**Background**

A builder of vertical injection presses of 50 to 150 tonnes wants to offer a side-entry take-out robot with them. It stands beside the mould, takes the sprue out after each shot and drops it clear of the press. Operators now do this by hand. The builder buys by yearly call-off, compares offers point by point and fits the robots itself. It wants a middle-priced product.

**Goals**

- Grip upright sprues of 5 to 10 mm diameter; payload 1 kg, with 30 N downward at the gripper.
- Grip up to 950 mm from the centre of the mounting pattern. When clear of the mould, reach no more than 450 mm towards it.
- Raise and lower the sprue by 200 mm.
- Carry it at least 90 degrees round from the mould and turn it over before release.
- Move in and out at 1900 mm/s, up and down at 565 mm/s, and round at 180 degrees/s.
- On a stop or power loss, the load must not fall and a held sprue must stay held.
- Any single cable can be changed on site.

**Constraints**

- 300 robots a year.
- Mounting: a flat face on the press with four M12 threads on 320 x 136 mm. Nothing may go below that face.
- Height at most 800 mm above the face; mass at most 50 kg.
- The first 400 mm that enters the mould: at most 100 mm high.
- While it turns, everything stays within 1000 mm of the pattern's centre.
- Supply from a separate control cabinet: 1000 W of servo drives at 200 V, 24 V DC, and air at 0.5 MPa.
- Three-shift use among warm moulds, plastic dust and oil mist, inside the press's interlocked guard.
- The maker has general machining, sheet-metal, welding, painting and assembly shops. It buys castings, mouldings, extrusions, gears, heat treatment, plating and electronics outside.

# The design

**What the brief asks of the machine**

The hardest case is the arm fully out with 30 N at the gripper. The next is a stop at full speed. The limits on space rule out most layouts before strength matters.

**1. Swivel, lift and reach, with one straight beam**

- A fixed-length arm of 950 mm would have to swing into the mould sideways, through the tie bars. It could never draw back to 450 mm.
- Two crossed horizontal slides would need a second long slide to carry the sprue aside.
- A column that turns, a carriage that climbs it and a beam that slides through the carriage do the job with three servo axes.
- A telescopic beam would have a shorter tail, but it puts a second guide and drive near the mould. A single 1040 mm beam fits: drawn back, its tail sweeps about 890 mm from the swivel axis.

Travel is 680 mm in reach, 250 mm in lift and 180 degrees in swivel (130 one way, 50 the other).

**2. The swivel stands on the mounting face**

Nothing may go below the face, so the motor sits on top of the reducer, under a shroud. The lowest screw heads on the arm pass 20 mm above the shroud.

One arc minute of play is 0.3 mm at 1049 mm. An ordinary planetary gearbox with about 8 would let the gripper swing 2.4 mm, out of the 6 mm to spare round a 10 mm sprue. A size 32 strain wave unit, 100:1, has its own crossed roller bearing for the tilting moment. Its output is bolted to the base through a hub, and its housing turns with the column.

- The 200 W motor gives 0.64 N m x 100 x 0.75 = 48 N m rated and 143 N m peak. 3000 rpm / 100 is 180 degrees/s.
- With the arm out, the inertia is about 4 kg m² (estimate). 143 / 4 = 36 rad/s², which stops full speed in about 8 degrees. The inertia of motor and wave generator, which counts 100² times, is not in this sum. It has to be worked out before release: if the stop takes over 10 degrees, switches and bumpers must stand further apart. The ramp is then to be tested.
- Limit switches trip 2 degrees past the working range, and urethane bumpers follow 10 degrees later.

**3. The lift must not fall**

A toothed belt is lighter and quieter, but if it breaks the carriage drops, whatever the brake does. A module 1.5 rack and a 24-tooth pinion leave no belt between brake and load.

- Carriage and arm weigh about 18 kg (estimate). With 30 N more, the drive holds about 207 N.
- A 400 W motor on a 10:1 gearbox gives 1.27 x 10 x 0.9 / 0.018 = 635 N.
- The peak of 1900 N is 34 N m at the pinion; the gearbox is rated at 40 N m.
- Speed is 5 rev/s x 113 mm = 565 mm/s.

Two 15 mm profile rails, 105 mm apart, carry four blocks. The motor's brake closes without current.

For work under the arm or on the lift drive, the brake alone is not enough. An index plunger sits in a bracket behind the carriage plate, and its 8 mm steel pin enters one of five holes, 60 mm apart, in the column's side. Even the drive's peak of 1900 N on top of the 207 N, 5 mm out from the bracket, bends the pin at (1900 + 207) x 5 / 50 = 211 MPa; mild steel yields at 235 MPa. In use the pin rests drawn back.

**4. The reach drive keeps its weight off the arm**

A steel rack of the lift's section would add about 1.5 kg to the beam. An open 8M belt, 20 mm wide, is clamped to the beam at both ends instead. It runs under two idlers and over a 20-tooth pulley on the carriage.

The column stands right behind that pulley, and the tubes to the arm pass in front of it, so a motor cannot sit in line with it. The 400 W motor lies to one side and drives through a 5M belt, 18 to 45 teeth.

- Force: 1.27 x 2.5 x 0.96 / 0.0255 = 120 N rated, 360 N peak.
- The gearing would allow 3200 mm/s. The controller holds it to 1900 mm/s, because about 6 kg then carries 11 J and each end bumper takes 12 J. The inertia of motor and pulleys uses up the rest, so the bumpers aren't shown to take an unbraked hit at full speed. The full energy has to be worked out, larger bumpers fitted if it passes 12 J, and the hit tested.

The beam is a hollow 6063 extrusion, 38 mm high. Its two guide blocks are 198 mm apart, and 30 N at the gripper, 989 mm beyond the nearer one, loads the farther one with 30 x 989 / 198 = 150 N and the nearer one with 180 N. The overhang bends by about 1 mm (30 x 989³ / (3 x 69 000 x 135 000)).

**5. Air for the two motions with only two positions**

The wrist is a bought 180 degree rotary table. 30 N at 170 mm is 5.1 N m of tilt, against 8 N m allowed. A full-speed swivel stop gives 1 kg up to 1 x 36 x 1.049 x 0.17 = 6.4 N m, without the gripper's own mass. The worst stop, lift included, has to be worked out, and the braking torque limited if it passes 8 N m. The table's 0.9 N m only just balances 1 kg whose centre lies 90 mm off the axis, so a full load must hang closer than that; the buyer has still to say whether it does. If not, a stronger table is needed.

A 16 mm cylinder gives 100 N. It spreads two toggle links, which close two toothed jaws with V-seats. The hooks open to 16 mm. The jaw force on a 10 mm sprue is about 71 N (estimate), so holding 30 N needs a grip factor of 30 / (2 x 71) = 0.21 from the teeth.

The grip valve stays where it is when current fails. The wrist valve goes to a closed centre.

No spring holds the jaws shut, so without air they would let go. A double pilot-operated check valve under the grip valve traps the air in the cylinder. Shutting off the press's air doesn't empty it, so a button under the junction box's lid lets the air out for service.

**6. Cables across three moving joints**

- One conduit takes the whole harness across the swivel in an upright loop.
- The harness climbs inside the column and passes through an energy chain to a junction box on the carriage. Tubes and switch leads go on through a second chain into the beam.
- Connector contacts are crimped and come out singly, so one cable can be drawn out alone, contacts first.
- Valves and the I/O board sit in the junction box, which keeps the air tubes to the gripper short.

**Making, at 300 a year**

- Column and beam: 6063 extrusions. 176 m and 312 m a year justify dies. The hollow sections carry the cables, and only seats, windows and holes are machined.
- Plates, blocks and stops: milled from 6061 or steel plate. The plates' inside corners have cutter radii. Dowels set the positions that matter. Casting patterns would not pay here.
- Hub, motor flange, axles, shaft, idlers, sleeves: turned. Hub, flange and axles have pilots that centre them.
- Rack and pinion: C45, teeth cut and hardened.
- Brackets, covers, tray and box: laser-cut and bent sheet, with clinch nuts where thin sheet needs a thread.
- Shroud: rolled band and spun cap in 304, welded.
- Bought: motors, reducers, guides, belts, chains, bearings, air parts, switches, bumpers, index plunger, connector.

**Assembly and service**

1. Join swivel motor, flange and wave generator, and lower them into the reducer.
2. Fit rails, rack and stops to the column, then the swivel plate, feet, dog and switches.
3. Screw reducer and plate together from below, then add base and hub.
4. Fit the shroud, slide the guide blocks on from above and close the column.
5. Add the carriage plate, lift drive, lock bracket with its plunger, and reach blocks.
6. Feed the beam in from the mould side, tail first, then fit its tail stop.
7. Fit idlers, pulley shaft, long belt, drive plate, reach motor and short belt; tension both belts.
8. Add box, chains, covers, wrist and gripper.

Two screws free the shroud. Jack screws at the beam's tail tension the long belt; the motor slides to tension the short one.

**Check against the brief**

The controller stays 5 mm off the bumpers in lift and reach; the figures allow for that.

| Target | Verdict |
|---|---|
| 1 kg, 30 N | Drives met by calculation, wrist bearings only at rest; grip, and turning 1 kg over, to be tested |
| Sprues 5 to 10 mm | To be tested at 5 mm |
| Grip at 950 mm | Met, 1069 mm |
| Clear at 450 mm | Met, about 409 mm |
| Lift 200 mm | Met, 240 mm |
| 90 degrees round, turned over | Met, 130 and 180 degrees |
| 1900, 565 mm/s, 180 degrees/s | Met, 1900, 565 and 180 |
| Load and sprue held on a stop | By brake, grip valve and check valve; to be tested |
| Single cable changeable | Contacts come out singly; to be tested with a full conduit |
| Mounting, nothing below the face | Met, four M12 holes on 320 x 136 mm; screw heads sunk 1 mm inside the base |
| Height 800 mm | Met, 682 mm |
| Mass 50 kg | About 42 to 46 kg estimated; to be weighed |
| 100 mm high in the mould | Met, 82 mm over the screw heads |
| Turning within 1000 mm | Met with the arm drawn back, at most 916 mm |
| 1000 W, 200 V, 24 V DC, 0.5 MPa | Met, 200 + 400 + 400 W; brake, valves and switches on 24 V |
| Three-shift life in warmth, dust and oil mist | Not shown; lives of guides, reducer, gearbox and belts to be worked out, then tested |
| Middle price | Not costed |

Weak spots:

- The jaws' hooks meet at a sprue of about 4.75 mm. An undersized 5 mm sprue may slip. The buyer must give the least diameter; a smaller one needs shallower seats.
- The swivel bumpers rely on the drive braking first. Unbraked with the arm out, 20 J or more would meet a 12 J bumper, so a safe stop without the drive is missed. Both ends need bumpers that take all of it, sized with the motor's inertia included; they may need more room between dog and post. The bumpers' size, that room, and the strength of dog and post under the higher force have to be worked out.
- On the release side the gripper swings over the conduit's loop, about 270 mm above the mounting face. The controller must keep the arm high there, and the chute must start above the loop, which the buyer has yet to agree to.
- The lift has no counterbalance, so its motor or brake carries the weight whenever the locking pin is out. If the motor dies between two holes, the carriage must hang in a sling while the brake is freed and the pin finds the next hole down.
- If the air itself fails, no spring holds the jaws shut, only the air behind the check valve; how long it holds is to be tested.
- Rack, idlers and the long belt lie open. The press's guard keeps hands out, but not dust and oil mist, so covers or wipers for them have to be settled before release.

The model that follows doesn't have the larger swivel bumpers yet, and it can't be released until they are in.

design.py (build123d, millimetres) builds the pieces and their assembly, and ends with product, the parts list, where each made piece names the folder of its shop programs. Part 1 of 4:

FILE: design.py
"""Side-entry take-out robot for injection moulding: servo swivel, lift and reach, air wrist and sprue gripper."""

import math
from functools import cache

from build123d import *


LEFT, RIGHT, FRONT, BACK, DOWN, UP = (-1, 0, 0), (1, 0, 0), (0, -1, 0), (0, 1, 0), (0, 0, -1), (0, 0, 1)
CUT = Mode.SUBTRACT

# ---- Standards
PITCH = {3: 0.5, 4: 0.7, 5: 0.8, 6: 1, 8: 1.25, 10: 1.5, 12: 1.75, 16: 1.5, 32: 1.5}
CLEARANCE = {3: 3.4, 4: 4.5, 5: 5.5, 6: 6.6, 8: 9, 10: 11, 12: 13.5}
COUNTERBORE = {3: 6.5, 4: 8, 5: 10, 6: 11, 8: 15, 10: 18}
CAP_HEAD = {3: (5.5, 2.5), 4: (7, 3), 5: (8.5, 4), 6: (10, 5), 8: (13, 6), 10: (16, 8), 12: (18, 10)}  # ISO 4762: head, key
BUTTON_HEAD = {3: (5.7, 1.65, 2), 4: (7.6, 2.2, 2.5), 5: (9.5, 2.75, 3), 8: (14, 4.4, 5)}  # ISO 7380: head, height, key
KEYS = {14: (5, 3, 2.3), 20: (6, 3.5, 2.8)}  # DIN 6885 by shaft: key, depth in the shaft, depth in the hub
KEY_L, LONG_KEY_L = 16, 25
CLINCH_NUT = {3: (4.2, 6.3, 1.5), 4: (5.4, 7.9, 2)}  # self-clinching: shank and its hole, body, height
DOWEL_D, DOWEL_L, DOWEL_DEPTH = 5, 12, 6  # ISO 2338
LEAD_IN = 0.5
SLIP = 0.02  # off the diameter of a spigot or shaft that is pushed in by hand
TIGHT = 0.02  # off the diameter of a hole that a pin or bearing is pressed into
MILL_R = 6.5  # inside corners of plates

SWIVEL_RANGE, LIFT_RANGE, REACH_RANGE, WRIST_RANGE = (-130, 50), (-210, 40), (-120, 560), (0, 180)
SWIVEL_TRIPS, SWIVEL_STOPS = (-132, 52), (-142, 62)  # limit switches and bumpers; braking from full speed takes 8 degrees
LIFT_BUMPER, ARM_BUMPER = (15, 14, 6, 7), (16, 20, 5, 8)  # across, high, thread, stud; the arm's takes 12 J in 8 mm at 3 kN
BUMPER_THREAD = 9.5

# ---- Servos with a 60 mm flange
SERVO_W, SERVO_FLANGE_T, SERVO_PILOT, SERVO_PILOT_H, SERVO_PCD = 60, 8, 50, 3, 70
SHAFT_D, SHAFT_L, SHAFT_KEY_AT, LONG_KEY_AT = 14, 30, 19, 16.5  # the 400 W motors have the long key
SWIVEL_SERVO_L, REACH_SERVO_L, LIFT_SERVO_L = 80, 99, 136
ENCODER_L, PLUG_H, PLUG_L = 22, 10, 24

# ---- Base (origin: on the swivel axis, at the mounting face)
BASE_X, BASE_W, BASE_T, BASE_CHAMFER = (-150, 200), 180, 16, 7
BASE_BOLTS = [(x, y) for x in (-135, 185) for y in (-68, 68)]  # M12 into the moulding machine
POST_AT, POST_M, POST_WASHER = (-91, 74), 12, (24, 13, 2.5)
HUB_D, HUB_H, HUB_SPIGOT, HUB_SPIGOT_H, HUB_RECESS = 114, 10, 30, 5, 2
HUB_DOWEL = [(0, 48)]
HUB_SCREW_SINK = 11
# Size 32 strain wave unit, output flange down
OUTPUT_D, OUTPUT_PCD, OUTPUT_SCREWS, OUTPUT_THREAD = 80, 62, 8, 14
REDUCER_D, REDUCER_STEP_D, REDUCER_PCD, REDUCER_SCREWS = 138, 110, 125, 12
REDUCER_STEP_Z, REDUCER_FLANGE_Z, REDUCER_TOP, REDUCER_PILOT, REDUCER_PILOT_H = 11, 24, 35, 100, 3
OUTPUT_Z = BASE_T + HUB_H - HUB_RECESS
CUP_FLOOR, GENERATOR_Z, GENERATOR_FLOOR, END_SCREW, END_SCREW_ROOM = 17, (22, 43), 4, (5, 12), (16, 5)  # the wave generator is screwed against the shaft's end
FLANGE_T, FLANGE_BOSS, FLANGE_BOSS_H = 8, 90, 10  # motor flange
O_RING, MOTOR_O_RING, O_RING_SQUEEZE = (88, 1.5), (54, 1.5), 0.3  # under and over the motor flange
BRACKET_T = 2
HOME_FLAG_AT, HOME_FLAG_W, HOME_FLAG_PATH = (80, -56, BASE_T), 18, [(17, 1), (0, 1), (0, 31), (-18, 31)]
HOME_FLAG_HOLES = [(10.5, -4.5), (10.5, 4.5)]
LIMIT_FLAG_ANGLE, LIMIT_FLAG_W, LIMIT_FLAG_FOOT, LIMIT_FLAG_TOP = 26, 18, 20, 13  # its top passes 2 mm under the limit switch
LIMIT_FLAG_HOLES, LIMIT_FLAG_SLOT = [(-4.5, 12.5), (4.5, 12.5)], 7.5  # set in slots
# Two stop dogs: one under the swivel plate meets the base's post, and one behind the hub meets a post under the plate
DOG_W, DOG_LEG, DOG_FOOT, DOG_BUMPER_Z, DOG_SINK = 16, (16, 45), (54, 17.5), 38, 6.5
DOG_SCREWS, DOG_DOWEL, BASE_DOG_AT = [(13, 0), (34, 0)], [(-8, 0)], (24, (BASE_W - DOG_W) / 2, BASE_T)
# The connector stands behind the hub, on a bracket whose neck lies under the dog's path
INLET_AT, INLET_T, INLET_BEND_R, INLET_FOOT, INLET_L = (45, BASE_W / 2, 0), 8, 15, 75, 195
INLET_Z, INLET_NECK, INLET_SLOPE, INLET_HOLES = (1, 61), 17, (32, 72), [(-65, 8.5), (-23, 8.5)]
EARTH_STUD, LUG = (-80, BASE_T / 2), (8, 0.8, 14)
CONNECTOR_AT, CONNECTOR_FOOT, CONNECTOR_BODY, CONNECTOR_PITCH, CONNECTOR_ENTRY = (135, 32), (117, 57, 6), (94, 43, 81), (105, 45), 28  # size 16 B, surface mounting
# One corrugated conduit, NW 29, takes the whole harness across the swivel in an upright loop behind the column
CONDUIT_D, CONDUIT_BEND_R, CONDUIT_BACK, CONDUIT_LAND = 34.5, 110, 720, 250
FITTING_M, FITTING_STUD, FITTING_BORE, FITTING_D, FITTING_H, FITTING_SOCKET = 32, 12, 26, 42, 40, 20

# ---- Swivel plate and shroud (origin: on the swivel axis, under the plate)
PLATE_Z = OUTPUT_Z + REDUCER_TOP + FLANGE_T
PLATE_W, PLATE_FRONT, PLATE_T, PLATE_CHAMFER = 150, -80, 20, 2
PLATE_BACK = 190
SHROUD_BORE, SHROUD_T, BAND_H, SKIRT_H, CONE_H, CONE_TOP, SPIN_R = 157, 1.2, 65, 8, 22, 84, 3
TAB_W, TAB_H, TAB_SCREW, BAND_NOTCH = 16, 11, 5.5, (18, 44)
SWITCH_W, SWITCH_L, SWITCH_PITCH, SWITCH_HOLE_AT, SWITCH_SINK = 17, 28, 10.5, 6, 3
SWITCH_EYE, SWITCH_EYE_AT = (12, 0.2), 19.5  # the active face's mark, and its place along a side-sensing switch
SHIM_T, SHIM_W = 3, 20  # brings the active faces of the carriage's switches within 2 mm of their targets
HOME_SWITCH_AT = (66.5, -39)
HOME_LEAD_AT, HOME_LEAD_D = (68, -27), 10  # up into the shroud
SWITCH_BRACKET_AT, SWITCH_BRACKET_W, SWITCH_BRACKET_JOG = (PLATE_W / 2, -77.5, 0), 35, 7.5  # screws behind its middle, switch in front
SWITCH_BRACKET_PATH, SWITCH_BRACKET_SCREW, LIMIT_SWITCH_TOP = [(1, 19.5), (1, 4), (19, 4), (19, -19)], 14.5, -7

# ---- Column (origin: middle of the rail seats, at the foot)
COLUMN_AT = (0, 100, PLATE_Z + PLATE_T)
COLUMN_W, COLUMN_L, RECESS_W, RECESS_DEPTH, SHOULDER_H = 120, 588, 80, 6, 3
COLUMN_D, COLUMN_WALL, COLUMN_SIDE, PORT_BOSS, PORT_D = 80, 6, 8, 20, 6.8
PORTS, PORT_THREADS = [(x, y) for x in (-49, 49) for y in (21, 69)], (22, 16)
CAP_T = 3
RAIL_W, RAIL_H, RAIL_PITCH, RAIL_SINK, GUIDE_H = 15, 12.5, 60, 5.3, 24  # size 15 profile rail
RAIL_X, LIFT_RAIL_HOLES, LIFT_RAIL_END = 52.5, 10, 10
BLOCK_W, BLOCK_L, BLOCK_PITCH, BLOCK_CLEAR, BLOCK_THREAD = 34, 57, 26, 4.5, 7
WIDE_BLOCK_W, WIDE_BLOCK_L, WIDE_BLOCK_PITCH, WIDE_BLOCK_T = 52, 52, 41, 7
FOOT_T, FOOT_W, FOOT_H, FOOT_CHAMFER, FOOT_SINK = 15, 74, 115, 3, 6.5
FOOT_SIDE_HOLES = [(y, z) for y in (-7, 7) for z in (40, 95)]
FOOT_SOLE_HOLES = [(FOOT_T / 2, y) for y in (-24, 24)]
FOOT_Y, SOLE_HOLE = 44, 7  # the holes take up the extrusion's width
COLUMN_DOWELS, DOWEL_SLOT = [(side * RAIL_X, 7) for side in (-1, 1)], 7  # one enters a hole in the swivel plate, the other a slot
MODULE, PINION_TEETH, PINION_W, BACKLASH, PRESSURE_ANGLE = 1.5, 24, 17, 0.1, 20
RACK_W, RACK_TEETH, RACK_MESH, RACK_SCREW_Y, RACK_SINK, ROOT_R = 17, 70, 51.5, 9, 6, 0.5
RACK_PITCH = math.pi * MODULE
RACK_HOLES = [(RACK_SCREW_Y, 25 + 70 * k) for k in range(5)]
LIFT_STOP, LIFT_STOP_PITCH, LIFT_STOP_SINK = (36, 22, 20), 18, 8
COLUMN_SINK, SOLE_SINK = 9, 7
COLUMN_WINDOW_AT, COLUMN_WINDOW, HARNESS_AT, MOTOR_LEAD_D = (-20, 410), (76, 26), (0, 35), 26  # each passes a servo's plug
TARGET_AT, COLUMN_EARTHS = (-22, 362), [(30, 436), (30, 373)]  # the lift switch's target, read 25 mm up, and two earth studs over the chain's loop
SIDE_SCREW_AT = (10, 478)  # closes a spare hole

# ---- Carriage (origin: column's centre line, plate's front face, height of the arm's axis)
CARRIAGE_T, ARM_Z = 12, 454
CARRIAGE_AT = (0, COLUMN_AT[1] - GUIDE_H - CARRIAGE_T, ARM_Z)
CARRIAGE_X, CARRIAGE_Z, WING_X, ROOF_Z = (-85, 165), (-49, 86), (-37, 92), 163
LIFT_BLOCKS = [(x, z) for x in (-RAIL_X, RAIL_X) for z in (-20, 55)]
BLOCK_SCREW_SINK = 5
REACH_BLOCKS = (-60, 138)
PINION_Y, PINION_Z, PINION_GAP, PINION_HUB, PINION_KEY_AT = 52, 18, 1, 12, 20
GEARBOX_X, GEARBOX_L, GEARBOX_D, GEARBOX_PILOT, GEARBOX_PCD, GEARBOX_SHAFT, GEARBOX_RATIO = 96, 80, 60, 40, 52, 35, 10
MOUNT_T, MOUNT_H, MOUNT_BACK, MOUNT_FOOT, MOUNT_SINK = 12, 72, 32, (25, 14), 5.5
MOUNT_SCREWS, MOUNT_DOWELS = [(-18, -28), (-18, 28)], [(-6, -24), (-6, 24)]
BUMPER_BLOCK_AT, BUMPER_BLOCK, BUMPER_SCREWS, BUMPER_Y = (17, CARRIAGE_T, -33), (20, 28, 32), [(0, -8), (0, 8)], 20
# An index plunger in a bracket locks the carriage to the column for service
LOCK_AT, LOCK_T, LOCK_DEPTH, LOCK_Y, LOCK_Z, LOCK_SCREWS = (-84, CARRIAGE_T, 26), (12, 22), 46, 34, (-12, 40), [(6, 12), (6, 32)]
LOCK_M, LOCK_PIN, LOCK_LIFTS = 16, 8, range(-205, 36, 60)  # the lift's places at which the pin meets a hole
LIFT_SWITCH_AT = (TARGET_AT[0], CARRIAGE_T + SHIM_T + SWITCH_W / 2, CARRIAGE_Z[0])
EDGE_SCREW_AT = (92, CARRIAGE_T / 2, CARRIAGE_Z[0])  # closes a spare hole
OUT_STOP_AT, OUT_STOP, OUT_STOP_HOLES = (90, 0, -31), (36, 28, 22), [(-9.5, -3.5), (9.5, -3.5)]
IN_STOP_AT, IN_STOP = (-21, 0, -28), (20, 28, 16)
OUT_STOP_DOWEL, IN_STOP_DOWEL, IN_STOP_SCREW, REACH_BUMPER_AT = [(0, 6)], [(5, 0)], [(-4.5, 0)], (-20, -27.5)
SPAN, DRIVE_T = 66, 12  # from the carriage plate to the drive plate
DRIVE_X, DRIVE_BOTTOM, DRIVE_STEP = (-37, 165), 48, (131, 67)
SPACER_AT, SPACER, SPACER_SCREWS, SPACER_DOWEL = (-24, 0, 105), (20, 110), [(0, -10), (0, 42)], [(0, 16)]
STRUT_AT, STRUT, STRUT_SCREW, STRUT_DOWEL = (149, 0, 77), (30, 18), [(5, 0)], [(-8, 0)]
PLATE_SINK = 6.5
ROOF_SCREWS = [(x, y) for x in (-5, 25) for y in (-SPAN - DRIVE_T / 2, CARRIAGE_T / 2)] + [(110, -SPAN - DRIVE_T / 2)]

# ---- Reach drive: an open 8M belt under two idlers and over the drive pulley; a 5M belt gears the motor down
BELT_PITCH, BELT_W, BELT_LAND, BELT_TOOTH, BELT_TOOTH_R, BELT_ROOT = 8, 20, 2.2, 3.4, 2.4, 29
BELT_Y = -45
IDLER_D, IDLER_W, IDLER_X, IDLER_RIB_BORE = 52, 26, (13, 105), 30
BELT_NIP = 0.3  # the tight belt's back is drawn this far into the idlers
IDLER_Z = BELT_ROOT + BELT_LAND + IDLER_D / 2 - BELT_NIP
IDLER_BEARING, SHAFT_BEARING = (15, 35, 11, 22), (15, 32, 9, 20.4)  # 6202 and 6002: bore, outside, width, inner ring
AXLE_D, AXLE_SPIGOT, AXLE_SPIGOT_H, AXLE_FLOAT, AXLE_SINK, AXLE_THREAD, COLLAR_BORE = 20, 12, 2.5, 0.4, 5.5, (5, 14), 15.25
PULLEY_X, PULLEY_Z, BEARING_LIP, BEARING_FLOAT = sum(IDLER_X) / 2, 122, 27, 0.2
MOTOR_X, MOTOR_SLIDE = PULLEY_X + 70.5, 1.5  # centres of a 305 mm belt
SHORT_PITCH, SHORT_W, SHORT_LAND, SHORT_Y = 5, 12, 1.7, -88
GROOVES = {8: (0.686, 3.5, 2.65, 9, 0.8), 5: (0.572, 2.2, 1.6, 6, 0.45)}  # HTD by pitch: pitch line over the tips, depth, root radius, flank angle, tip radius
DRIVE_TEETH, LARGE_TEETH, SMALL_TEETH, DRIVE_FACE, SHORT_FACE = 20, 45, 18, 21, 14
RIM_T, RIM_H, PULLEY_HUB_L, HUB_WALL, SET_SCREW_L = 1.5, 3, 9, 7, 5
DRIVE_SHAFT_D, DRIVE_SHAFT_NOSE, RIM_PCD = 20, 30, 32

# ---- Covers
ROOF_T, ROOF_LIP, ROOF_LIP_END = 2, 15, 110
COVER_T, COVER_Y, COVER_X, COVER_BOTTOM, COVER_SLOPE = 1.2, -152, (-38.2, 166.2), 80, (96, 99)
COVER_SCREWS, COVER_SIDE_SCREWS = [(-22, 156.5), (64, 156.5)], [(-SPAN - DRIVE_T / 2, z) for z in (108, 134)]
COVER_TAB_X, COVER_TAB_L = (36, 52), 12  # hangs the cover on the roof while its screws go in
BOX_AT, BOX_W, BOX_H, BOX_CHAMFER, BOX_T = (165.5, -44, 76), 102, 84, 25, 1.5
BOX_L = 225
LID_LIP, LID_SCREW_Z, LID_SCREWS = 14, 76, (42, 64)
BOX_OUTLET, BOX_MOTOR_HOLE, BOX_FLOOR_HOLE, BOX_INLET_AT, BOX_INLET = (19, 42), (118, 67), (74, 131), (15, 190), (46, 16)
GROMMET = (25, 16, 30, 2)  # hole, bore, flange, flange's thickness; slit, so that it goes in after the plugs have passed
TRIM_T, TRIM_LIP, BOX_EARTH = 1.5, 2.5, (12, 128)  # edge protector in the cables' slots; earth stud
BOX_SCREWS = [(x, y) for x in (15, 48) for y in (75, 105)]
SHELF_T, SHELF_BEND_R, SHELF_X, SHELF_L, SHELF_DROP, SHELF_SCREWS = 5, 8, (148, 225), 62, 50, [(157, 35), (157, 59)]
VALVES_AT, VALVES, VALVE_SCREWS = (80, 68), (32, 66, 44), [(0, -24), (0, 24)]
VALVE_OUTLETS, VALVE_INLET, VALVE_PORT_Z, FITTING_L = (-25, -15, -5, 5), 22, 13, 5
CHECK_H, CHECK_LEDGE = 16, 8  # check valve under the grip valve, and the ledge that carries its release button
TRUNK_PLUG, CHANNEL_PLUGS, BOARD_PLUG_H = (21, -3), [(-14, 30 - 7.5 * k) for k in range(8)] + [(-14, -32.5)], 7  # on the board
BOARD_AT, BOARD, BOARD_HOLES, STANDOFF = (66, 177), (58, 82, 1.6), [(x, y) for x in (-24.5, 24.5) for y in (-36.5, 36.5)], (4.2, 8)

# ---- Energy chains, 35 x 46
LINK_P, LINK_H, LINK_W, LINK_CHEEK, LINK_BAR, LINK_EAR, LINK_PIN, LINK_BEND, LINK_PLAY = 27.5, 35, 46, 4.4, 2.5, 9.5, 6, 32, 0.2
LINK_SEAT, LINK_BOSS, LINK_SCREWS = 20, 8, [(LINK_P / 2, -9), (LINK_P / 2, 9)]  # end links: pin over the seat
REACH_LINKS, REACH_BEND_R, REACH_CHAIN_AT, REACH_CHAIN_END = 23, 71, (138, -123, ROOF_Z - LINK_SEAT), 207
LIFT_LINKS, LIFT_BEND_R, LIFT_CHAIN_AT, LIFT_CHAIN_END = 18, 112, (-44, 210, 404), -82
CHAIN_BRACKET_W, CHAIN_BRACKET_FOOT, CHAIN_BRACKET_HOLES = 24, 56, (32, 48)
HANGER_FOOT, HANGER_HOLES = 28, [(18, -10), (18, 10)]

# ---- Arm (origin: on the wrist's axis, at the nose of the beam)
ARM_AT = (-272, CARRIAGE_AT[1] + BELT_Y, ARM_Z)
ARM_L, ARM_H, ARM_FRONT, ARM_CROWN, ARM_CORNER = 1040, 38, -20, 3, 1
ARM_BACK = -BELT_Y - GUIDE_H
ARM_ROOM_Y, ARM_ROOM_H, ARM_RIB, ARM_ROOM_R = (-18.5, 17.5), 26, (14, 10), 1
ARM_RAIL_X, ARM_RAIL_HOLES, ARM_RAIL_END = 60, 16, 30
ARM_WINDOWS = [(567, 52, 24), (55, 40, 20)]  # middle, long, high: the tubes go in at the first and out at the second
ARM_REAR_WINDOW = (44, 26, 16)  # for the gripper's tubes
ANCHOR_X, ANCHOR_L, ANCHOR_W, ANCHOR_CAP_T, ANCHOR_TEETH = (74, 74 + 116 * BELT_PITCH), 48, 40, 8, 6
ANCHOR_SCREW_X, ANCHOR_SCREW_Y, ANCHOR_SLOT, ANCHOR_POCKET, BELT_SQUEEZE = 18, 14.5, 14, (5.2, 22, 3.6, 1.6), 0.2
JACK_GAP, JACK_L, JACK_EAR, JACK_FLOOR, JACK_H, JACK_SCREW_Z, JACK_SCREW_Y, JACK_FIX_X, JACK_SCREW_L = 1.5, 15, 6, 5, 19, 14, 15.5, 10.5, 16
TRAY_X, TRAY_L, TRAY_T, TRAY_Y, TRAY_LIP = 537, 270, 2, (-105, -7), 14
TRAY_SCREWS = [(10 + 50 * k, -13) for k in range(6)]
TRAY_SLOTS, TRAY_SLOT, TRAY_SLOT_Y = [22 + 25 * k for k in range(10)], (26, 6), -38
NOSE_STOP, TAIL_STOP, STOP_BACK = (18, 49, 18), (12, 15, 17), 33
NOSE_STOP_HOLES = [(-4.5, -1), (4.5, -1)]
NOSE_STOP_DOWELS, NOSE_STOP_STEP = [(0, -11), (0, 9)], (10, 19)  # the bumper runs into a step at the back
TAIL_FOOT, TAIL_STOP_HOLES, TAIL_STOP_DOWELS = (44, 30, 6), [(15.5, 10), (28.5, 10)], [(5, 10), (39, 10)]  # from the striking face
ARM_FLAG_X, ARM_FLAG_L, ARM_FLAG_T, ARM_FLAG_HOLES = 150, 50, 1.5, [(-15, ANCHOR_SCREW_Y), (15, ANCHOR_SCREW_Y)]
REACH_HOME = -100  # the flag faces its switch: the arm is clear of the mould
REACH_SWITCH_AT, SWITCH_LEAD_X, SWITCH_LEAD_D = (-28, -SHIM_T - SWITCH_W / 2, 17.5), 12, 8
TIE_MOUNT_AT, TIE_MOUNT = (37, -10), (13, 10, 6)
NOSE_T, NOSE_PLUG_L, NOSE_PLUG_Y, NOSE_PLUG_PLAY, NOSE_SCREWS = 10, 27, (-17, 13.5), 0.4, [(18, -10), (18, 6)]
TAIL_T, TAIL_PLUG_L, TAIL_SCREW, TAIL_SCREW_SINK = 2, 10, [(ARM_L - 5.5, -3)], 3.5

# ---- Wrist and gripper (origin: on the wrist's axis, at the face of the wrist flange)
ACTUATOR, ACTUATOR_PILOT, ACTUATOR_SINK = (35, 52, 42), (16, 2), 6
TABLE_D, TABLE_PILOT, TABLE_PCD, TABLE_THREAD, WRIST_SINK = 28, (12, 2.5), 22, 7.5, 5  # the actuator's table
ACTUATOR_SCREWS = [(y, z) for y in (-15.5, 15.5) for z in (-13, 13)]
THROTTLES, REEDS, REED_X = [(-27, 11), (-27, -5)], (-14, 3), (-17, -2)
WRIST_GAP, WRIST_D, WRIST_T, STUB_D, STUB_L = 2, 36, 11, 12, 27
HAND_AT = (ARM_AT[0] - NOSE_T - ACTUATOR[0] - WRIST_GAP, ARM_AT[1], ARM_Z)
CLAMP_X, CLAMP, CLAMP_BORE_L, SLIT_W, SLIT_L, SLIT_HOLE = -25, (30, 30, 22), 13.5, 1.5, 17, 4
CLAMP_SCREWS, CYLINDER_SCREWS = [(-7, -11), (-7, 11)], [(-5.5, 7.8), (5.5, -7.8)]
CLAMP_GROOVE_X, CLAMP_GROOVE = -15, (5, 1.5)
CYLINDER, CYLINDER_BORE, CYLINDER_STROKE, ROD_D, ROD_OUT, ROD_THREAD = (46, 26, 22), 16, 10, 6, 4, (4, 5.5)
CYLINDER_PORTS, ELBOW_TURN = [((7, -CYLINDER[1] / 2, 4), FRONT), ((32, CYLINDER[1] / 2, -6), BACK)], 35
ELBOW, THROTTLE = (7, 9), (9, 12)  # across, high
FORK_X = CLAMP_X - CLAMP[0] - CYLINDER[0]
FORK_W, FORK_H, FORK_GAP, FORK_ROOT, FORK_R, FORK_BORE = 27, 18, 12.2, 8, 3.1, 11
FORK_SCREWS = [(-9.5, 0), (9.5, 0)]
PRESS_HOLE = 5  # the rod's pin is pressed in and out through the cheeks
PIVOT_X, PIVOT_Y, PIVOT_D, RUN = -50, 8, 6, 0.05
JAW_L, JAW_H, JAW_PAD_L, JAW_NECK, JAW_RIB_X, JAW_HUB_R = 28, 20, 19, 12, -23, 5.5
JAW_TAIL, JAW_TAIL_R, JAW_OPEN = (20, 7), 4, 16
# The pads stand parallel on a 7 mm sprue. Each has a V-seat whose outer flank ends in a hook, with pointed teeth across the sprue
PAD_Y, SEAT_X, SEAT_DEPTH, SEAT_SLOPE, SEAT_R = -6.5, -19, 2.5, 30, 2.6
TOOTH_PITCH, TOOTH_DEPTH, TOOTH_GROOVES = 2, 0.85, 9
TOGGLE_L, TOGGLE_W, TOGGLE_T, TOGGLE_PLAY, TOGGLE_RUN, PIN_D, PIN_L = 18, 6, 2, 0.1, 0.03, 3, 10
ROD_HEAD_D, ROD_HEAD_NOSE, ROD_HEAD_SLOT, ROD_HEAD_FLATS, ROD_FLATS = 10.5, 3.5, 6.8, 9, 5  # flats for two spanners


# ---- Patterns
def on_x(x, points):
    return [(x, y, z) for y, z in points]


def on_y(y, points):
    return [(x, y, z) for x, z in points]


def on_z(z, points):
    return [(x, y, z) for x, y in points]


def shifted(points, by):
    return [tuple(a + b for a, b in zip(p, by)) for p in points]


def minus(a, b):
    return tuple(p - q for p, q in zip(a, b))


def polar(r, angle):
    return r * math.cos(math.radians(angle)), r * math.sin(math.radians(angle))


def ring(diameter, count):
    """A bolt circle whose holes straddle the axes."""
    return [polar(diameter / 2, (k + 0.5) * 360 / count) for k in range(count)]


def placed(frame, points):
    return [tuple((frame * Pos(p)).position) for p in points]


def grid(a, b):
    return [(p * a / 2, q * b / 2) for p in (-1, 1) for q in (-1, 1)]


def facing(point, way, x_dir=None):
    return Location(Plane(point, x_dir=x_dir, z_dir=way))


def pitch_radius(teeth, pitch):
    return teeth * pitch / (2 * math.pi)


def tip_radius(teeth, pitch):
    return pitch_radius(teeth, pitch) - GROOVES[pitch][0]


def bearing_of(point):
    return math.degrees(math.atan2(point[1], point[0]))


def toggle(opening):
    """A jaw's tail pin and the rod's pin, from the fork's origin, with the jaw opened by that angle from parallel."""
    x, y, _ = Vector(*JAW_TAIL).rotate(Axis.Z, -opening)
    return (PIVOT_X + x, PIVOT_Y + y), PIVOT_X + x + math.sqrt(TOGGLE_L**2 - (PIVOT_Y + y) ** 2)


def chain_pins(links, radius, end):
    """The pins (x, z) of an energy chain that starts along +x, turns down through 180 degrees and ends at x = end."""

    def walk(straight):
        def point(s):
            turn = min(max(s - straight, 0) / radius, math.pi)
            return min(s, straight) + radius * math.sin(turn) - max(s - straight - math.pi * radius, 0), radius * (math.cos(turn) - 1)

        pins, s = [(0, 0)], 0
        for _ in range(links):
            for _ in range(5):
                s += LINK_P - math.dist(point(s), pins[-1])
            pins.append(point(s))
        return pins

    straight = (links * LINK_P - math.pi * radius + end) / 2
    for _ in range(8):
        straight += (end - walk(straight)[-1][0]) / 2
    return walk(straight)


def chain_headings(pins):
    return [math.degrees(math.atan2(abs(a[1] - b[1]), b[0] - a[0])) for a, b in zip(pins, pins[1:])]


def chain_bends(pins):
    headings = chain_headings(pins)
    return [b - a for a, b in zip([0, *headings], headings)]


def chain_places(frame, pins):
    """The places of the first end link, of each link, and of the last end link."""
    return [frame * Pos(x, 0, z) * Rot(0, turn, 0) for (x, z), turn in zip([(-LINK_P, 0), *pins], [0, *chain_headings(pins), 180])]


# ---- Sizes that follow
RACK_L = RACK_TEETH * RACK_PITCH
RACK_AT = minus((COLUMN_W / 2, CARRIAGE_AT[1] + PINION_Y + MODULE * PINION_TEETH / 2, ARM_Z + PINION_Z - RACK_MESH * RACK_PITCH), COLUMN_AT)
LIFT_RAIL_Z = COLUMN_L - 2 * LIFT_RAIL_END - (LIFT_RAIL_HOLES - 1) * RAIL_PITCH
LIFT_RAIL_SCREWS = [(x, LIFT_RAIL_Z + LIFT_RAIL_END + k * RAIL_PITCH) for x in (-RAIL_X, RAIL_X) for k in range(LIFT_RAIL_HOLES)]
LIFT_STOPS = [(BUMPER_BLOCK_AT[0], ARM_Z + BUMPER_BLOCK_AT[2] - COLUMN_AT[2] + end + way * (BUMPER_BLOCK[2] / 2 + LIFT_BUMPER[1] + LIFT_STOP[2] / 2)) for end, way in zip(LIFT_RANGE, (-1, 1))]
LIFT_STOP_HOLES = [(-LIFT_STOP_PITCH / 2, 0), (LIFT_STOP_PITCH / 2, 0)]
LOCK_HOLES = [(CARRIAGE_AT[1] + LOCK_AT[1] + LOCK_Y - COLUMN_AT[1], ARM_Z + LOCK_AT[2] - COLUMN_AT[2] + lift) for lift in LOCK_LIFTS]
LIFT_STOP_SCREWS = [p for at in LIFT_STOPS for p in shifted(LIFT_STOP_HOLES, at)]
FOOT_SCREWS = [(side * (COLUMN_W / 2 + x), FOOT_Y + y) for side in (-1, 1) for x, y in FOOT_SOLE_HOLES]
SWITCH_HOLES = (-SWITCH_PITCH / 2, SWITCH_PITCH / 2)
HOME_SWITCH_SCREWS = [(HOME_SWITCH_AT[0] + s, HOME_SWITCH_AT[1] - SWITCH_HOLE_AT) for s in SWITCH_HOLES]
LIFT_SWITCH_SCREWS = [(LIFT_SWITCH_AT[0] + s, LIFT_SWITCH_AT[2] + SWITCH_HOLE_AT) for s in SWITCH_HOLES]
REACH_SWITCH_SCREWS = [(REACH_SWITCH_AT[0] + SWITCH_L - SWITCH_HOLE_AT, REACH_SWITCH_AT[2] + s) for s in SWITCH_HOLES]
SWITCH_BRACKET_HOLES = [(SWITCH_BRACKET_JOG + s, SWITCH_BRACKET_SCREW) for s in SWITCH_HOLES]
LIMIT_SWITCH_AT = (SWITCH_BRACKET_PATH[-1][0] + (BRACKET_T + SWITCH_W) / 2, -SWITCH_BRACKET_JOG, LIMIT_SWITCH_TOP)
LIMIT_SWITCH_SCREWS = [(LIMIT_SWITCH_AT[1] + s, LIMIT_SWITCH_TOP - SWITCH_HOLE_AT) for s in SWITCH_HOLES]
LIMIT_SWITCH_AXIS = shifted([LIMIT_SWITCH_AT[:2]], SWITCH_BRACKET_AT)[0]
LIMIT_FLAG_R = math.hypot(*LIMIT_SWITCH_AXIS)
LIMIT_FLAG_L = round(LIMIT_FLAG_R * math.sin(math.radians(LIMIT_FLAG_ANGLE - bearing_of(LIMIT_SWITCH_AXIS) - SWIVEL_TRIPS[1])))  # to the switch's axis as it trips
LIMIT_FLAG_PATH = [(LIMIT_FLAG_FOOT, BRACKET_T / 2), (0, BRACKET_T / 2), (0, LIMIT_FLAG_TOP), (-LIMIT_FLAG_L, LIMIT_FLAG_TOP)]
DOG_REACH = ARM_BUMPER[1] + CAP_HEAD[POST_M][0] / 2  # from a dog's face to the post's axis as they meet
DOG_R = math.sqrt(math.hypot(*POST_AT) ** 2 - DOG_REACH**2)
PLATE_DOG = Rot(0, 0, bearing_of(POST_AT) - bearing_of((DOG_R, DOG_REACH)) - SWIVEL_STOPS[1]) * facing((DOG_R, 0, 0), DOWN, BACK)
BASE_DOG = facing(BASE_DOG_AT, UP, LEFT)
PLATE_POST_AT = tuple((Rot(0, 0, -SWIVEL_STOPS[0]) * BASE_DOG * Pos(DOG_REACH, 0)).position)[:2]
DOG_SWITCH_X = round(ARM_BUMPER[1] + polar(BASE_DOG_AT[1], SWIVEL_TRIPS[0] - SWIVEL_STOPS[0])[1] + SWITCH_EYE_AT)  # the post's head reaches the switch's eye as it trips
DOG_SWITCH_SCREWS = [(DOG_SWITCH_X - SWITCH_HOLE_AT, s) for s in SWITCH_HOLES]
SHAFT_END_Z = REDUCER_TOP + FLANGE_T + FLANGE_BOSS_H - SHAFT_L  # the swivel motor's, over the reducer's output face
CONNECTOR_SCREWS = shifted(grid(*CONNECTOR_PITCH), CONNECTOR_AT)
LIFT_BLOCK_SCREWS = [p for at in LIFT_BLOCKS for p in shifted(grid(BLOCK_PITCH, BLOCK_PITCH), at)]
REACH_BLOCK_SCREWS = [p for x in REACH_BLOCKS for p in shifted(grid(BLOCK_PITCH, WIDE_BLOCK_PITCH), (x, 0))]
MOUNT_AT = (GEARBOX_X, CARRIAGE_T, PINION_Z)
IDLERS = [(x, IDLER_Z) for x in IDLER_X]
SPACER_BOLTS = shifted(SPACER_SCREWS, SPACER_AT[::2]) + shifted(STRUT_SCREW, STRUT_AT[::2])
SPACER_PINS = shifted(SPACER_DOWEL, SPACER_AT[::2]) + shifted(STRUT_DOWEL, STRUT_AT[::2])
STOP_PINS = shifted(OUT_STOP_DOWEL, OUT_STOP_AT[::2]) + shifted(IN_STOP_DOWEL, IN_STOP_AT[::2])
OUT_BUMPER_AT, IN_BUMPER_AT = ((way * size[0] / 2, REACH_BUMPER_AT[0], REACH_BUMPER_AT[1] - at[2]) for way, size, at in ((1, OUT_STOP, OUT_STOP_AT), (-1, IN_STOP, IN_STOP_AT)))
REACH_MOTOR_SCREWS = shifted(ring(SERVO_PCD, 4), (MOTOR_X, PULLEY_Z))
HUB_SCREW_Z, RIM_SCREWS = -RIM_T - PULLEY_HUB_L / 2, ring(RIM_PCD, 3)
DRIVE_KEY_AT, LARGE_KEY_AT = -BELT_Y - DRIVE_FACE / 2 - RIM_T - PULLEY_HUB_L + KEY_L / 2, -SHORT_Y + SHORT_FACE / 2  # along the drive shaft
ROOF_CHAIN_SCREWS = shifted(LINK_SCREWS, (REACH_CHAIN_AT[0] - LINK_P, REACH_CHAIN_AT[1]))
TRAY_CHAIN_SCREWS = shifted(LINK_SCREWS, (REACH_CHAIN_AT[0] + REACH_CHAIN_END - LINK_P - ARM_AT[0] - TRAY_X, REACH_CHAIN_AT[1] - BELT_Y))
CHAIN_BRACKET_AT = (LIFT_CHAIN_AT[0] - LINK_SEAT, COLUMN_D, LIFT_CHAIN_AT[2] + LINK_P / 2 - COLUMN_AT[2])
HANGER_AT = (LIFT_CHAIN_AT[0] + 2 * LIFT_BEND_R + LINK_SEAT, LIFT_CHAIN_AT[1] - CARRIAGE_AT[1], BOX_AT[2])
HANGER_DROP = ARM_Z + BOX_AT[2] - (LIFT_CHAIN_AT[2] - LIFT_CHAIN_END + LINK_P / 2)
HANGER_SCREWS = shifted(HANGER_HOLES, minus(HANGER_AT, BOX_AT))
BOX_OUTLINE = [(0, 0), (BOX_W - BOX_CHAMFER, 0), (BOX_W, BOX_CHAMFER), (BOX_W, BOX_L), (0, BOX_L)]
ARM_RAIL_SCREWS = [(ARM_RAIL_X + ARM_RAIL_END + k * RAIL_PITCH, 0) for k in range(ARM_RAIL_HOLES)]
ANCHOR_SLOTS = [(0, -ANCHOR_SCREW_Y), (0, ANCHOR_SCREW_Y)]
ANCHOR_CAP_SCREWS = grid(2 * ANCHOR_SCREW_X, 2 * ANCHOR_SCREW_Y)
ANCHOR_H = BELT_ROOT - ARM_H / 2
JACK_X = ANCHOR_X[1] - ANCHOR_L / 2 - JACK_GAP
JACK_FIXINGS = shifted(ANCHOR_SLOTS, (JACK_X - JACK_FIX_X, 0))
LIMIT_FLAG = Rot(0, 0, LIMIT_FLAG_ANGLE) * Pos(LIMIT_FLAG_R, 0, BASE_T)
NOSE_STOP_X = IN_STOP_AT[0] - IN_STOP[0] / 2 - ARM_BUMPER[1] + REACH_RANGE[0] + NOSE_STOP_STEP[0] - NOSE_STOP[0] / 2 - ARM_AT[0]
TAIL_STOP_X = OUT_STOP_AT[0] + OUT_STOP[0] / 2 + ARM_BUMPER[1] + REACH_RANGE[1] - ARM_AT[0]
SEAT_HALF = SEAT_DEPTH / math.tan(math.radians(SEAT_SLOPE))
JAW_HOOK = (SEAT_X - SEAT_HALF, PAD_Y)
JAW_SHUT = math.degrees(math.asin(PIVOT_Y / math.hypot(*JAW_HOOK)) + math.asin(PAD_Y / math.hypot(*JAW_HOOK)))  # past parallel, until the hooks meet
TOOTH_PLACES = [(k - (TOOTH_GROOVES - 1) / 2) * TOOTH_PITCH for k in range(TOOTH_GROOVES)]
TAIL_PIN, ROD_PIN = toggle(JAW_OPEN)
GRIP_STROKE = ROD_PIN - toggle(-JAW_SHUT)[1]
ROD_HEAD_PIN = -ROD_OUT - ROD_PIN


# ---- Features. "way" is the outward normal of the face that a hole starts from.
def slab(x, y, z, mode=Mode.ADD):
    """A block between two values on each axis."""
    with Locations((sum(x) / 2, sum(y) / 2, sum(z) / 2)):
        Box(*(abs(b - a) for a, b in (x, y, z)), mode=mode)


def about(size):
    return -size / 2, size / 2


def boss(points, way, d, height):
    with Locations(*[facing(p, way) for p in points]):
        Cylinder(d / 2, height, align=(Align.CENTER, Align.CENTER, Align.MIN))


def bore(points, way, d, depth, lead_in=0, drill_point=False):
    with Locations(*[facing(p, way) for p in points]):
        Cylinder(d / 2, depth, align=(Align.CENTER, Align.CENTER, Align.MAX), mode=CUT)
        if lead_in:
            Cone(d / 2, d / 2 + lead_in, lead_in, align=(Align.CENTER, Align.CENTER, Align.MAX), mode=CUT)
        if drill_point:
            with Locations((0, 0, -depth)):
                Cone(0, d / 2, d / 2 / math.tan(math.radians(70)), align=(Align.CENTER, Align.CENTER, Align.MAX), mode=CUT)


def screw_holes(points, way, m, depth, sink=0):
    bore(points, way, CLEARANCE[m], depth)
    if sink:
        bore(points, way, COUNTERBORE[m], sink)


def tapped(points, way, m, depth, blind=True):
    bore(points, way, m, depth)
    if blind:
        bore(points, way, round(m - PITCH[m], 1), depth + 2 * PITCH[m], drill_point=True)


def clinch_holes(points, way, m, depth):
    bore(points, way, CLINCH_NUT[m][0], depth)


def dowel_holes(points, way, pressed=False):
    bore(points, way, DOWEL_D - TIGHT if pressed else DOWEL_D + SLIP, DOWEL_DEPTH + 0.5, lead_in=0.3)
    bore(points, way, DOWEL_D - 0.2, DOWEL_DEPTH + 1.5, drill_point=True)


def revolved(*profile, axis=Axis.Z, mode=Mode.ADD):
    """Turns an outline of (radius, position along the axis) about X or Z."""
    with BuildSketch(Plane.XZ, mode=Mode.PRIVATE) as outline:
        Polygon(*[(r, s) if axis == Axis.Z else (s, r) for r, s in profile], align=None)
    revolve(outline.sketch, axis, mode=mode)


def o_ring_groove(size, face):
    """In a face that looks up."""
    inner, cord = size[0] / 2, size[1]
    outer, floor = inner + 1.4 * cord, face - cord + O_RING_SQUEEZE
    revolved((inner, face), (outer, face), (outer, floor), (inner, floor), mode=CUT)


def strip(plane, path, t, width, inside=None):
    """Sheet bent along a middle line, across a width; the inside radius is one thickness unless given."""
    with BuildLine(plane, mode=Mode.PRIVATE) as line:
        FilletPolyline(*path, radius=(inside or t) + t / 2)
    middle = line.wire()
    start = Plane(middle @ 0, x_dir=plane.z_dir, z_dir=middle % 0)
    with BuildSketch(start, mode=Mode.PRIVATE) as section:
        Rectangle(width, t)
    sweep(section.sketch, middle)


def flange(a, b, rise, t, height):
    """Bends a flange up along rise from the outer face's edge a to b; the sheet lies on that edge's left. Height is outside."""
    a, b, r = Vector(a), Vector(b), 2 * t
    with BuildSketch(Plane(a, x_dir=(b - a).cross(Vector(rise)), z_dir=a - b), mode=Mode.PRIVATE) as section:
        with BuildLine():
            RadiusArc((0, 0), (r, r), -r)
            Polyline((r, r), (r, height), (t, height), (t, r))
            RadiusArc((t, r), (0, t), t)
            Line((0, t), (0, 0))
        make_face()
    extrude(section.sketch, (b - a).length, dir=(b - a).normalized())


def key_seat(shaft, z, length=KEY_L):
    """In a shaft along z, on its +x side."""
    key, depth, _ = KEYS[shaft]
    with BuildSketch(Plane.YZ.offset(shaft / 2 - depth), mode=Mode.PRIVATE) as seat:
        with Locations((0, z)):
            SlotOverall(length, key, rotation=90)
    extrude(seat.sketch, depth, mode=CUT)


def keyed_bore(shaft, z, set_screw=None):
    """Through a hub along z, the keyway on its +x side, with a set screw over the key."""
    key, depth, way = KEYS[shaft]
    bore([(0, 0, z[1])], UP, shaft, z[1] - z[0], LEAD_IN)
    bore([(0, 0, z[0])], DOWN, shaft, LEAD_IN, LEAD_IN)
    slab((0, shaft / 2 + way), about(key), z, CUT)
    if set_screw is not None:
        tapped([(shaft / 2 + HUB_WALL, 0, set_screw)], RIGHT, 4, HUB_WALL, blind=False)


# ---- Base and swivel
def make_base_plate():
    with BuildPart() as plate:
        slab(BASE_X, about(BASE_W), (0, BASE_T))
        chamfer(plate.edges().filter_by(Axis.Z).group_by(Axis.X)[-1], BASE_CHAMFER)
        screw_holes(on_z(BASE_T, BASE_BOLTS), UP, 12, BASE_T)
        bore([(0, 0, BASE_T)], UP, HUB_SPIGOT, BASE_T, LEAD_IN)
        screw_holes(on_z(0, ring(OUTPUT_PCD, OUTPUT_SCREWS)), DOWN, 10, BASE_T, HUB_SCREW_SINK)
        dowel_holes(on_z(BASE_T, HUB_DOWEL), UP, pressed=True)
        tapped(on_z(BASE_T, [POST_AT]), UP, POST_M, BASE_T, blind=False)
        tapped(shifted(on_z(0, HOME_FLAG_HOLES), HOME_FLAG_AT), UP, 4, 8)
        tapped(placed(BASE_DOG, DOG_SCREWS), UP, 6, BASE_T, blind=False)
        dowel_holes(placed(BASE_DOG, DOG_DOWEL), UP, pressed=True)
        tapped(shifted(on_y(0, INLET_HOLES), INLET_AT), BACK, 8, 14.5)
        tapped(on_y(BASE_W / 2, [EARTH_STUD]), BACK, 4, 8.5)
        tapped(placed(LIMIT_FLAG, LIMIT_FLAG_HOLES), UP, 3, 7.5)
    return plate.part


def make_hub():
    spigot = (HUB_SPIGOT - SLIP) / 2
    with BuildPart() as hub:
        revolved((0, -HUB_SPIGOT_H), (spigot - LEAD_IN, -HUB_SPIGOT_H), (spigot, LEAD_IN - HUB_SPIGOT_H), (spigot, 0), (HUB_D / 2, 0), (HUB_D / 2, HUB_H - 1), (HUB_D / 2 - 1, HUB_H), (0, HUB_H))
        bore([(0, 0, HUB_H)], UP, OUTPUT_D, HUB_RECESS, LEAD_IN)
        bore([(0, 0, HUB_H)], UP, HUB_SPIGOT - 10, HUB_H + HUB_SPIGOT_H)
        screw_holes(on_z(HUB_H, ring(OUTPUT_PCD, OUTPUT_SCREWS)), UP, 10, HUB_H)
        bore(on_z(0, HUB_DOWEL), DOWN, DOWEL_D + SLIP, HUB_H, 0.3)
    return hub.part


def make_motor_flange():
    top, pilot = FLANGE_T + FLANGE_BOSS_H, (FLANGE_BOSS - SLIP) / 2
    with BuildPart() as part:
        revolved((0, 0), (REDUCER_D / 2, 0), (REDUCER_D / 2, FLANGE_T), (pilot, FLANGE_T), (pilot, top - LEAD_IN), (pilot - LEAD_IN, top), (0, top))
        bore([(0, 0, top)], UP, SERVO_PILOT, top, LEAD_IN)
        bore([(0, 0, 0)], DOWN, REDUCER_PILOT, REDUCER_PILOT_H, LEAD_IN)
        screw_holes(on_z(FLANGE_T, ring(REDUCER_PCD, REDUCER_SCREWS)), UP, 6, FLANGE_T)
        tapped(on_z(top, ring(SERVO_PCD, 4)), UP, 5, 9.5)
        o_ring_groove(MOTOR_O_RING, top)
    return part.part


def make_swivel_plate():
    with BuildPart() as plate:
        with BuildSketch() as outline:
            with Locations((0, (PLATE_FRONT + PLATE_BACK) / 2)):
                Rectangle(PLATE_W, PLATE_BACK - PLATE_FRONT)
            chamfer(outline.vertices(), PLATE_CHAMFER)
            Circle(SHROUD_BORE / 2)
            fillet([v for v in outline.vertices() if abs(v.X) == PLATE_W / 2 and abs(v.Y) < SHROUD_BORE / 4], 2 * MILL_R)
        extrude(amount=PLATE_T)
        bore([(0, 0, 0)], DOWN, FLANGE_BOSS, PLATE_T, LEAD_IN)
        tapped(on_z(0, ring(REDUCER_PCD, REDUCER_SCREWS)), DOWN, 6, PLATE_T, blind=False)
        tapped(placed(PLATE_DOG, DOG_SCREWS), DOWN, 6, PLATE_T, blind=False)
        dowel_holes(placed(PLATE_DOG, DOG_DOWEL), DOWN, pressed=True)
        tapped(on_z(0, [PLATE_POST_AT]), DOWN, POST_M, PLATE_T, blind=False)
        bore(on_z(0, [HOME_LEAD_AT]), DOWN, HOME_LEAD_D, PLATE_T, LEAD_IN)
        tapped(on_z(0, HOME_SWITCH_SCREWS), DOWN, 3, 7.5)
        screw_holes(on_z(0, shifted(PORTS, COLUMN_AT)), DOWN, 8, PLATE_T, COLUMN_SINK)
        bore(on_z(0, shifted(FOOT_SCREWS, COLUMN_AT)), DOWN, SOLE_HOLE, PLATE_T)
        bore(on_z(0, shifted(FOOT_SCREWS, COLUMN_AT)), DOWN, COUNTERBORE[6], SOLE_SINK)
        located, clocked = on_z(PLATE_T, shifted(COLUMN_DOWELS, COLUMN_AT))
        dowel_holes([located], UP)
        with BuildSketch(Plane(clocked)):
            SlotOverall(DOWEL_SLOT, DOWEL_D + SLIP)
        extrude(amount=-DOWEL_DEPTH - 0.5, mode=CUT)
        for way in (LEFT, RIGHT):
            tapped([(way[0] * SHROUD_BORE / 2, 0, PLATE_T - TAB_SCREW)], way, 4, 8.5)
        tapped(shifted(on_x(0, SWITCH_BRACKET_HOLES), SWITCH_BRACKET_AT), RIGHT, 3, 7.5)
    return plate.part


def make_shroud_band():
    outside = SHROUD_BORE / 2 + SHROUD_T
    with BuildPart() as band:
        revolved((SHROUD_BORE / 2, -TAB_H), (outside, -TAB_H), (outside, BAND_H), (SHROUD_BORE / 2, BAND_H))
        for side in (-1, 1):
            slab(about(2 * SHROUD_BORE), (side * TAB_W / 2, side * SHROUD_BORE), (-TAB_H, 0), CUT)
            screw_holes([(side * outside, 0, -TAB_SCREW)], (side, 0, 0), 4, 2 * SHROUD_T)
        slab(about(BAND_NOTCH[0]), (0, SHROUD_BORE), (0, BAND_NOTCH[1]), CUT)  # for the motor's cable
    return band.part


def shroud_cap_outline(wall):
    """The cap's inside (wall = 0) or outside, from the axis to the rim."""
    slope = math.atan2(CONE_H, (SHROUD_BORE - CONE_TOP) / 2)
    top = (CONE_TOP / 2 + wall * math.tan(slope / 2), SKIRT_H + CONE_H + wall)
    eave = (SHROUD_BORE / 2 + wall, SKIRT_H + wall * math.tan((math.pi / 2 - slope) / 2))
    return [(0, top[1]), top, eave, (eave[0], 0)]


def make_shroud_cap():
    with BuildPart() as cap:
        with BuildSketch(Plane.XZ):
            with BuildLine():
                FilletPolyline(*shroud_cap_outline(0), radius=SPIN_R)
                FilletPolyline(*shroud_cap_outline(SHROUD_T), radius=SPIN_R + SHROUD_T)
                for end in (0, -1):
                    Line(shroud_cap_outline(0)[end], shroud_cap_outline(SHROUD_T)[end])
            make_face()
        revolve(axis=Axis.Z)
    return cap.part


def make_stop_dog():
    """Origin: on its sole, under the face that carries the bumper."""
    (leg, high), (foot, thick) = DOG_LEG, DOG_FOOT
    with BuildPart() as dog:
        slab((-leg, foot), about(DOG_W), (0, thick))
        slab((-leg, 0), about(DOG_W), (0, high))
        screw_holes(on_z(thick, DOG_SCREWS), UP, 6, thick, DOG_SINK)
        dowel_holes(on_z(0, DOG_DOWEL), DOWN)
        tapped(on_z(thick, DOG_SWITCH_SCREWS), UP, 3, 7.5)
        tapped([(0, 0, DOG_BUMPER_Z)], RIGHT, ARM_BUMPER[2], BUMPER_THREAD)
    return dog.part


def make_home_flag():
    with BuildPart() as flag:
        strip(Plane.XZ, HOME_FLAG_PATH, BRACKET_T, HOME_FLAG_W)
        screw_holes(on_z(BRACKET_T, HOME_FLAG_HOLES), UP, 4, BRACKET_T)
    return flag.part


def make_limit_flag():
    with BuildPart() as flag:
        strip(Plane.YZ, LIMIT_FLAG_PATH, BRACKET_T, LIMIT_FLAG_W)
        with BuildSketch(), Locations(*LIMIT_FLAG_HOLES):
            SlotOverall(LIMIT_FLAG_SLOT, CLEARANCE[3], rotation=90)
        extrude(amount=BRACKET_T, mode=CUT)
    return flag.part


def make_switch_bracket():
    with BuildPart() as bracket:
        strip(Plane.XZ, SWITCH_BRACKET_PATH, BRACKET_T, SWITCH_BRACKET_W)
        screw_holes(on_x(BRACKET_T, SWITCH_BRACKET_HOLES), RIGHT, 3, BRACKET_T)
        clinch_holes(on_x(SWITCH_BRACKET_PATH[-1][0] + BRACKET_T / 2, LIMIT_SWITCH_SCREWS), RIGHT, 3, BRACKET_T)
    return bracket.part

def make_connector_bracket():
    """It stands on edge. Origin: where the connector's face meets the back edge of the base plate."""
    t, (low, high) = INLET_T, INLET_Z
    with BuildPart() as bracket:
        strip(Plane.XY.offset((low + high) / 2), [(-INLET_FOOT, t / 2), (t / 2, t / 2), (t / 2, INLET_L)], t, high - low, INLET_BEND_R)
        with BuildSketch(Plane.YZ):
            Polygon((0, INLET_NECK), (INLET_SLOPE[0], INLET_NECK), (INLET_SLOPE[1], high), (0, high), align=None)
        extrude(amount=INLET_FOOT, both=True, mode=CUT)
        screw_holes(on_y(t, INLET_HOLES), BACK, 8, t)
        tapped(on_x(0, CONNECTOR_SCREWS), LEFT, 5, t, blind=False)
    return bracket.part


# ---- Column
def column_section(seat_stock=0):
    """The extrusion; its rail seats are milled afterwards."""
    side, shoulder, front = COLUMN_W / 2, RAIL_X - RAIL_W / 2, RECESS_DEPTH + COLUMN_WALL
    half = [(RECESS_W / 2, RECESS_DEPTH), (RECESS_W / 2, -SHOULDER_H), (shoulder + seat_stock, -SHOULDER_H), (shoulder + seat_stock, -seat_stock), (side, -seat_stock), (side, COLUMN_D)]
    with BuildSketch(mode=Mode.PRIVATE) as room:
        with Locations((0, (front + COLUMN_D - COLUMN_WALL) / 2)):
            Rectangle(COLUMN_W - 2 * COLUMN_SIDE, COLUMN_D - COLUMN_WALL - front)
        with Locations(*PORTS):
            Rectangle(PORT_BOSS, PORT_BOSS, mode=CUT)
        fillet(room.vertices(), 3)
    with BuildSketch(mode=Mode.PRIVATE) as section:
        Polygon(*half, *[(-x, y) for x, y in reversed(half)], align=None)
        fillet(section.vertices().group_by(Axis.Y)[-1], 4)
        fillet([v for v in section.vertices() if abs(v.X) == RECESS_W / 2], 1.5)
        add(room.sketch, mode=CUT)
        with Locations(*PORTS):
            Circle(PORT_D / 2, mode=CUT)
    return section.sketch


def make_column():
    with BuildPart() as column:
        extrude(column_section(), COLUMN_L)
        tapped(on_z(0, PORTS), DOWN, 8, PORT_THREADS[0], blind=False)
        tapped(on_z(COLUMN_L, PORTS), UP, 8, PORT_THREADS[1], blind=False)
        tapped(on_y(0, LIFT_RAIL_SCREWS), FRONT, 4, 10.5)
        tapped(on_y(RECESS_DEPTH, LIFT_STOP_SCREWS), FRONT, 6, COLUMN_WALL, blind=False)
        tapped(on_y(RECESS_DEPTH, [TARGET_AT]), FRONT, 8, COLUMN_WALL, blind=False)
        bore(on_y(RECESS_DEPTH, [HARNESS_AT]), FRONT, MOTOR_LEAD_D, COLUMN_WALL, 1)
        dowel_holes(on_z(0, COLUMN_DOWELS), DOWN, pressed=True)
        for way in (LEFT, RIGHT):
            tapped(on_x(way[0] * COLUMN_W / 2, shifted(FOOT_SIDE_HOLES, (FOOT_Y, 0))), way, 6, COLUMN_SIDE, blind=False)
        tapped(shifted(on_x(0, RACK_HOLES), RACK_AT), RIGHT, 4, COLUMN_SIDE, blind=False)
        tapped(on_x(-COLUMN_W / 2, [SIDE_SCREW_AT]), LEFT, 4, 8)
        bore(on_x(-COLUMN_W / 2, LOCK_HOLES), LEFT, LOCK_PIN + 1, 9, LEAD_IN, drill_point=True)
        tapped(on_y(COLUMN_D, COLUMN_EARTHS), BACK, 4, COLUMN_WALL, blind=False)
        tapped(on_y(COLUMN_D, [HARNESS_AT]), BACK, FITTING_M, COLUMN_WALL, blind=False)
        tapped(shifted([(x, 0, 0) for x in CHAIN_BRACKET_HOLES], CHAIN_BRACKET_AT), BACK, 4, COLUMN_WALL, blind=False)
        with BuildSketch(Plane.XZ.offset(-COLUMN_D)), Locations(COLUMN_WINDOW_AT):
            SlotOverall(*COLUMN_WINDOW, rotation=90)
        extrude(amount=COLUMN_WALL, mode=CUT)
    return column.part


def make_column_foot():
    with BuildPart() as foot:
        slab((0, FOOT_T), about(FOOT_W), (0, FOOT_H))
        chamfer(foot.edges().filter_by(Axis.X).group_by(Axis.Z)[-1], FOOT_CHAMFER)
        screw_holes(on_x(FOOT_T, FOOT_SIDE_HOLES), RIGHT, 6, FOOT_T, FOOT_SINK)
        tapped(on_z(0, FOOT_SOLE_HOLES), DOWN, 6, 14)
    return foot.part


def make_column_cap():
    with BuildPart() as cap:
        slab(about(COLUMN_W), (-RAIL_H, COLUMN_D), (0, CAP_T))
        fillet(cap.edges().filter_by(Axis.Z), 3)
        screw_holes(on_z(CAP_T, PORTS), UP, 8, CAP_T)
    return cap.part


def make_rack():
    """Origin: on the pitch line, at the lower end of the side that lies on the column."""
    slope = math.tan(math.radians(PRESSURE_ANGLE))
    mouth, floor = RACK_PITCH / 4 + MODULE * slope, RACK_PITCH / 4 - 1.25 * MODULE * slope
    with BuildPart() as rack:
        slab((0, RACK_W), (-MODULE, RACK_W - MODULE), (0, RACK_L))
        with BuildSketch(Plane.YZ) as gaps:
            with Locations(*[(0, (k + 0.5) * RACK_PITCH) for k in range(RACK_TEETH)]):
                Polygon((-MODULE, -mouth), (1.25 * MODULE, -floor), (1.25 * MODULE, floor), (-MODULE, mouth), align=None)
            fillet(gaps.vertices().group_by(Axis.X)[-1], ROOT_R)
        extrude(amount=RACK_W, mode=CUT)
        screw_holes(on_x(RACK_W, RACK_HOLES), RIGHT, 4, RACK_W, RACK_SINK)
    return rack.part


def stop_block(size):
    """A block on the face y = 0."""
    slab(about(size[0]), (-size[1], 0), about(size[2]))
    chamfer(edges().filter_by(Axis.Y), 1)


def make_lift_stop():
    with BuildPart() as block:
        stop_block(LIFT_STOP)
        screw_holes(on_y(-LIFT_STOP[1], LIFT_STOP_HOLES), FRONT, 6, LIFT_STOP[1], LIFT_STOP_SINK)
    return block.part


def make_chain_bracket():
    t, chain = BRACKET_T, LIFT_CHAIN_AT[1] - COLUMN_AT[1] - COLUMN_D
    with BuildPart() as bracket:
        strip(Plane.XY, [(CHAIN_BRACKET_FOOT, t / 2), (-t / 2, t / 2), (-t / 2, chain + LINK_W / 2)], t, CHAIN_BRACKET_W)
        screw_holes([(x, t, 0) for x in CHAIN_BRACKET_HOLES], BACK, 4, t)
        screw_holes([(-t, chain + y, 0) for _, y in LINK_SCREWS], LEFT, 4, t)
    return bracket.part
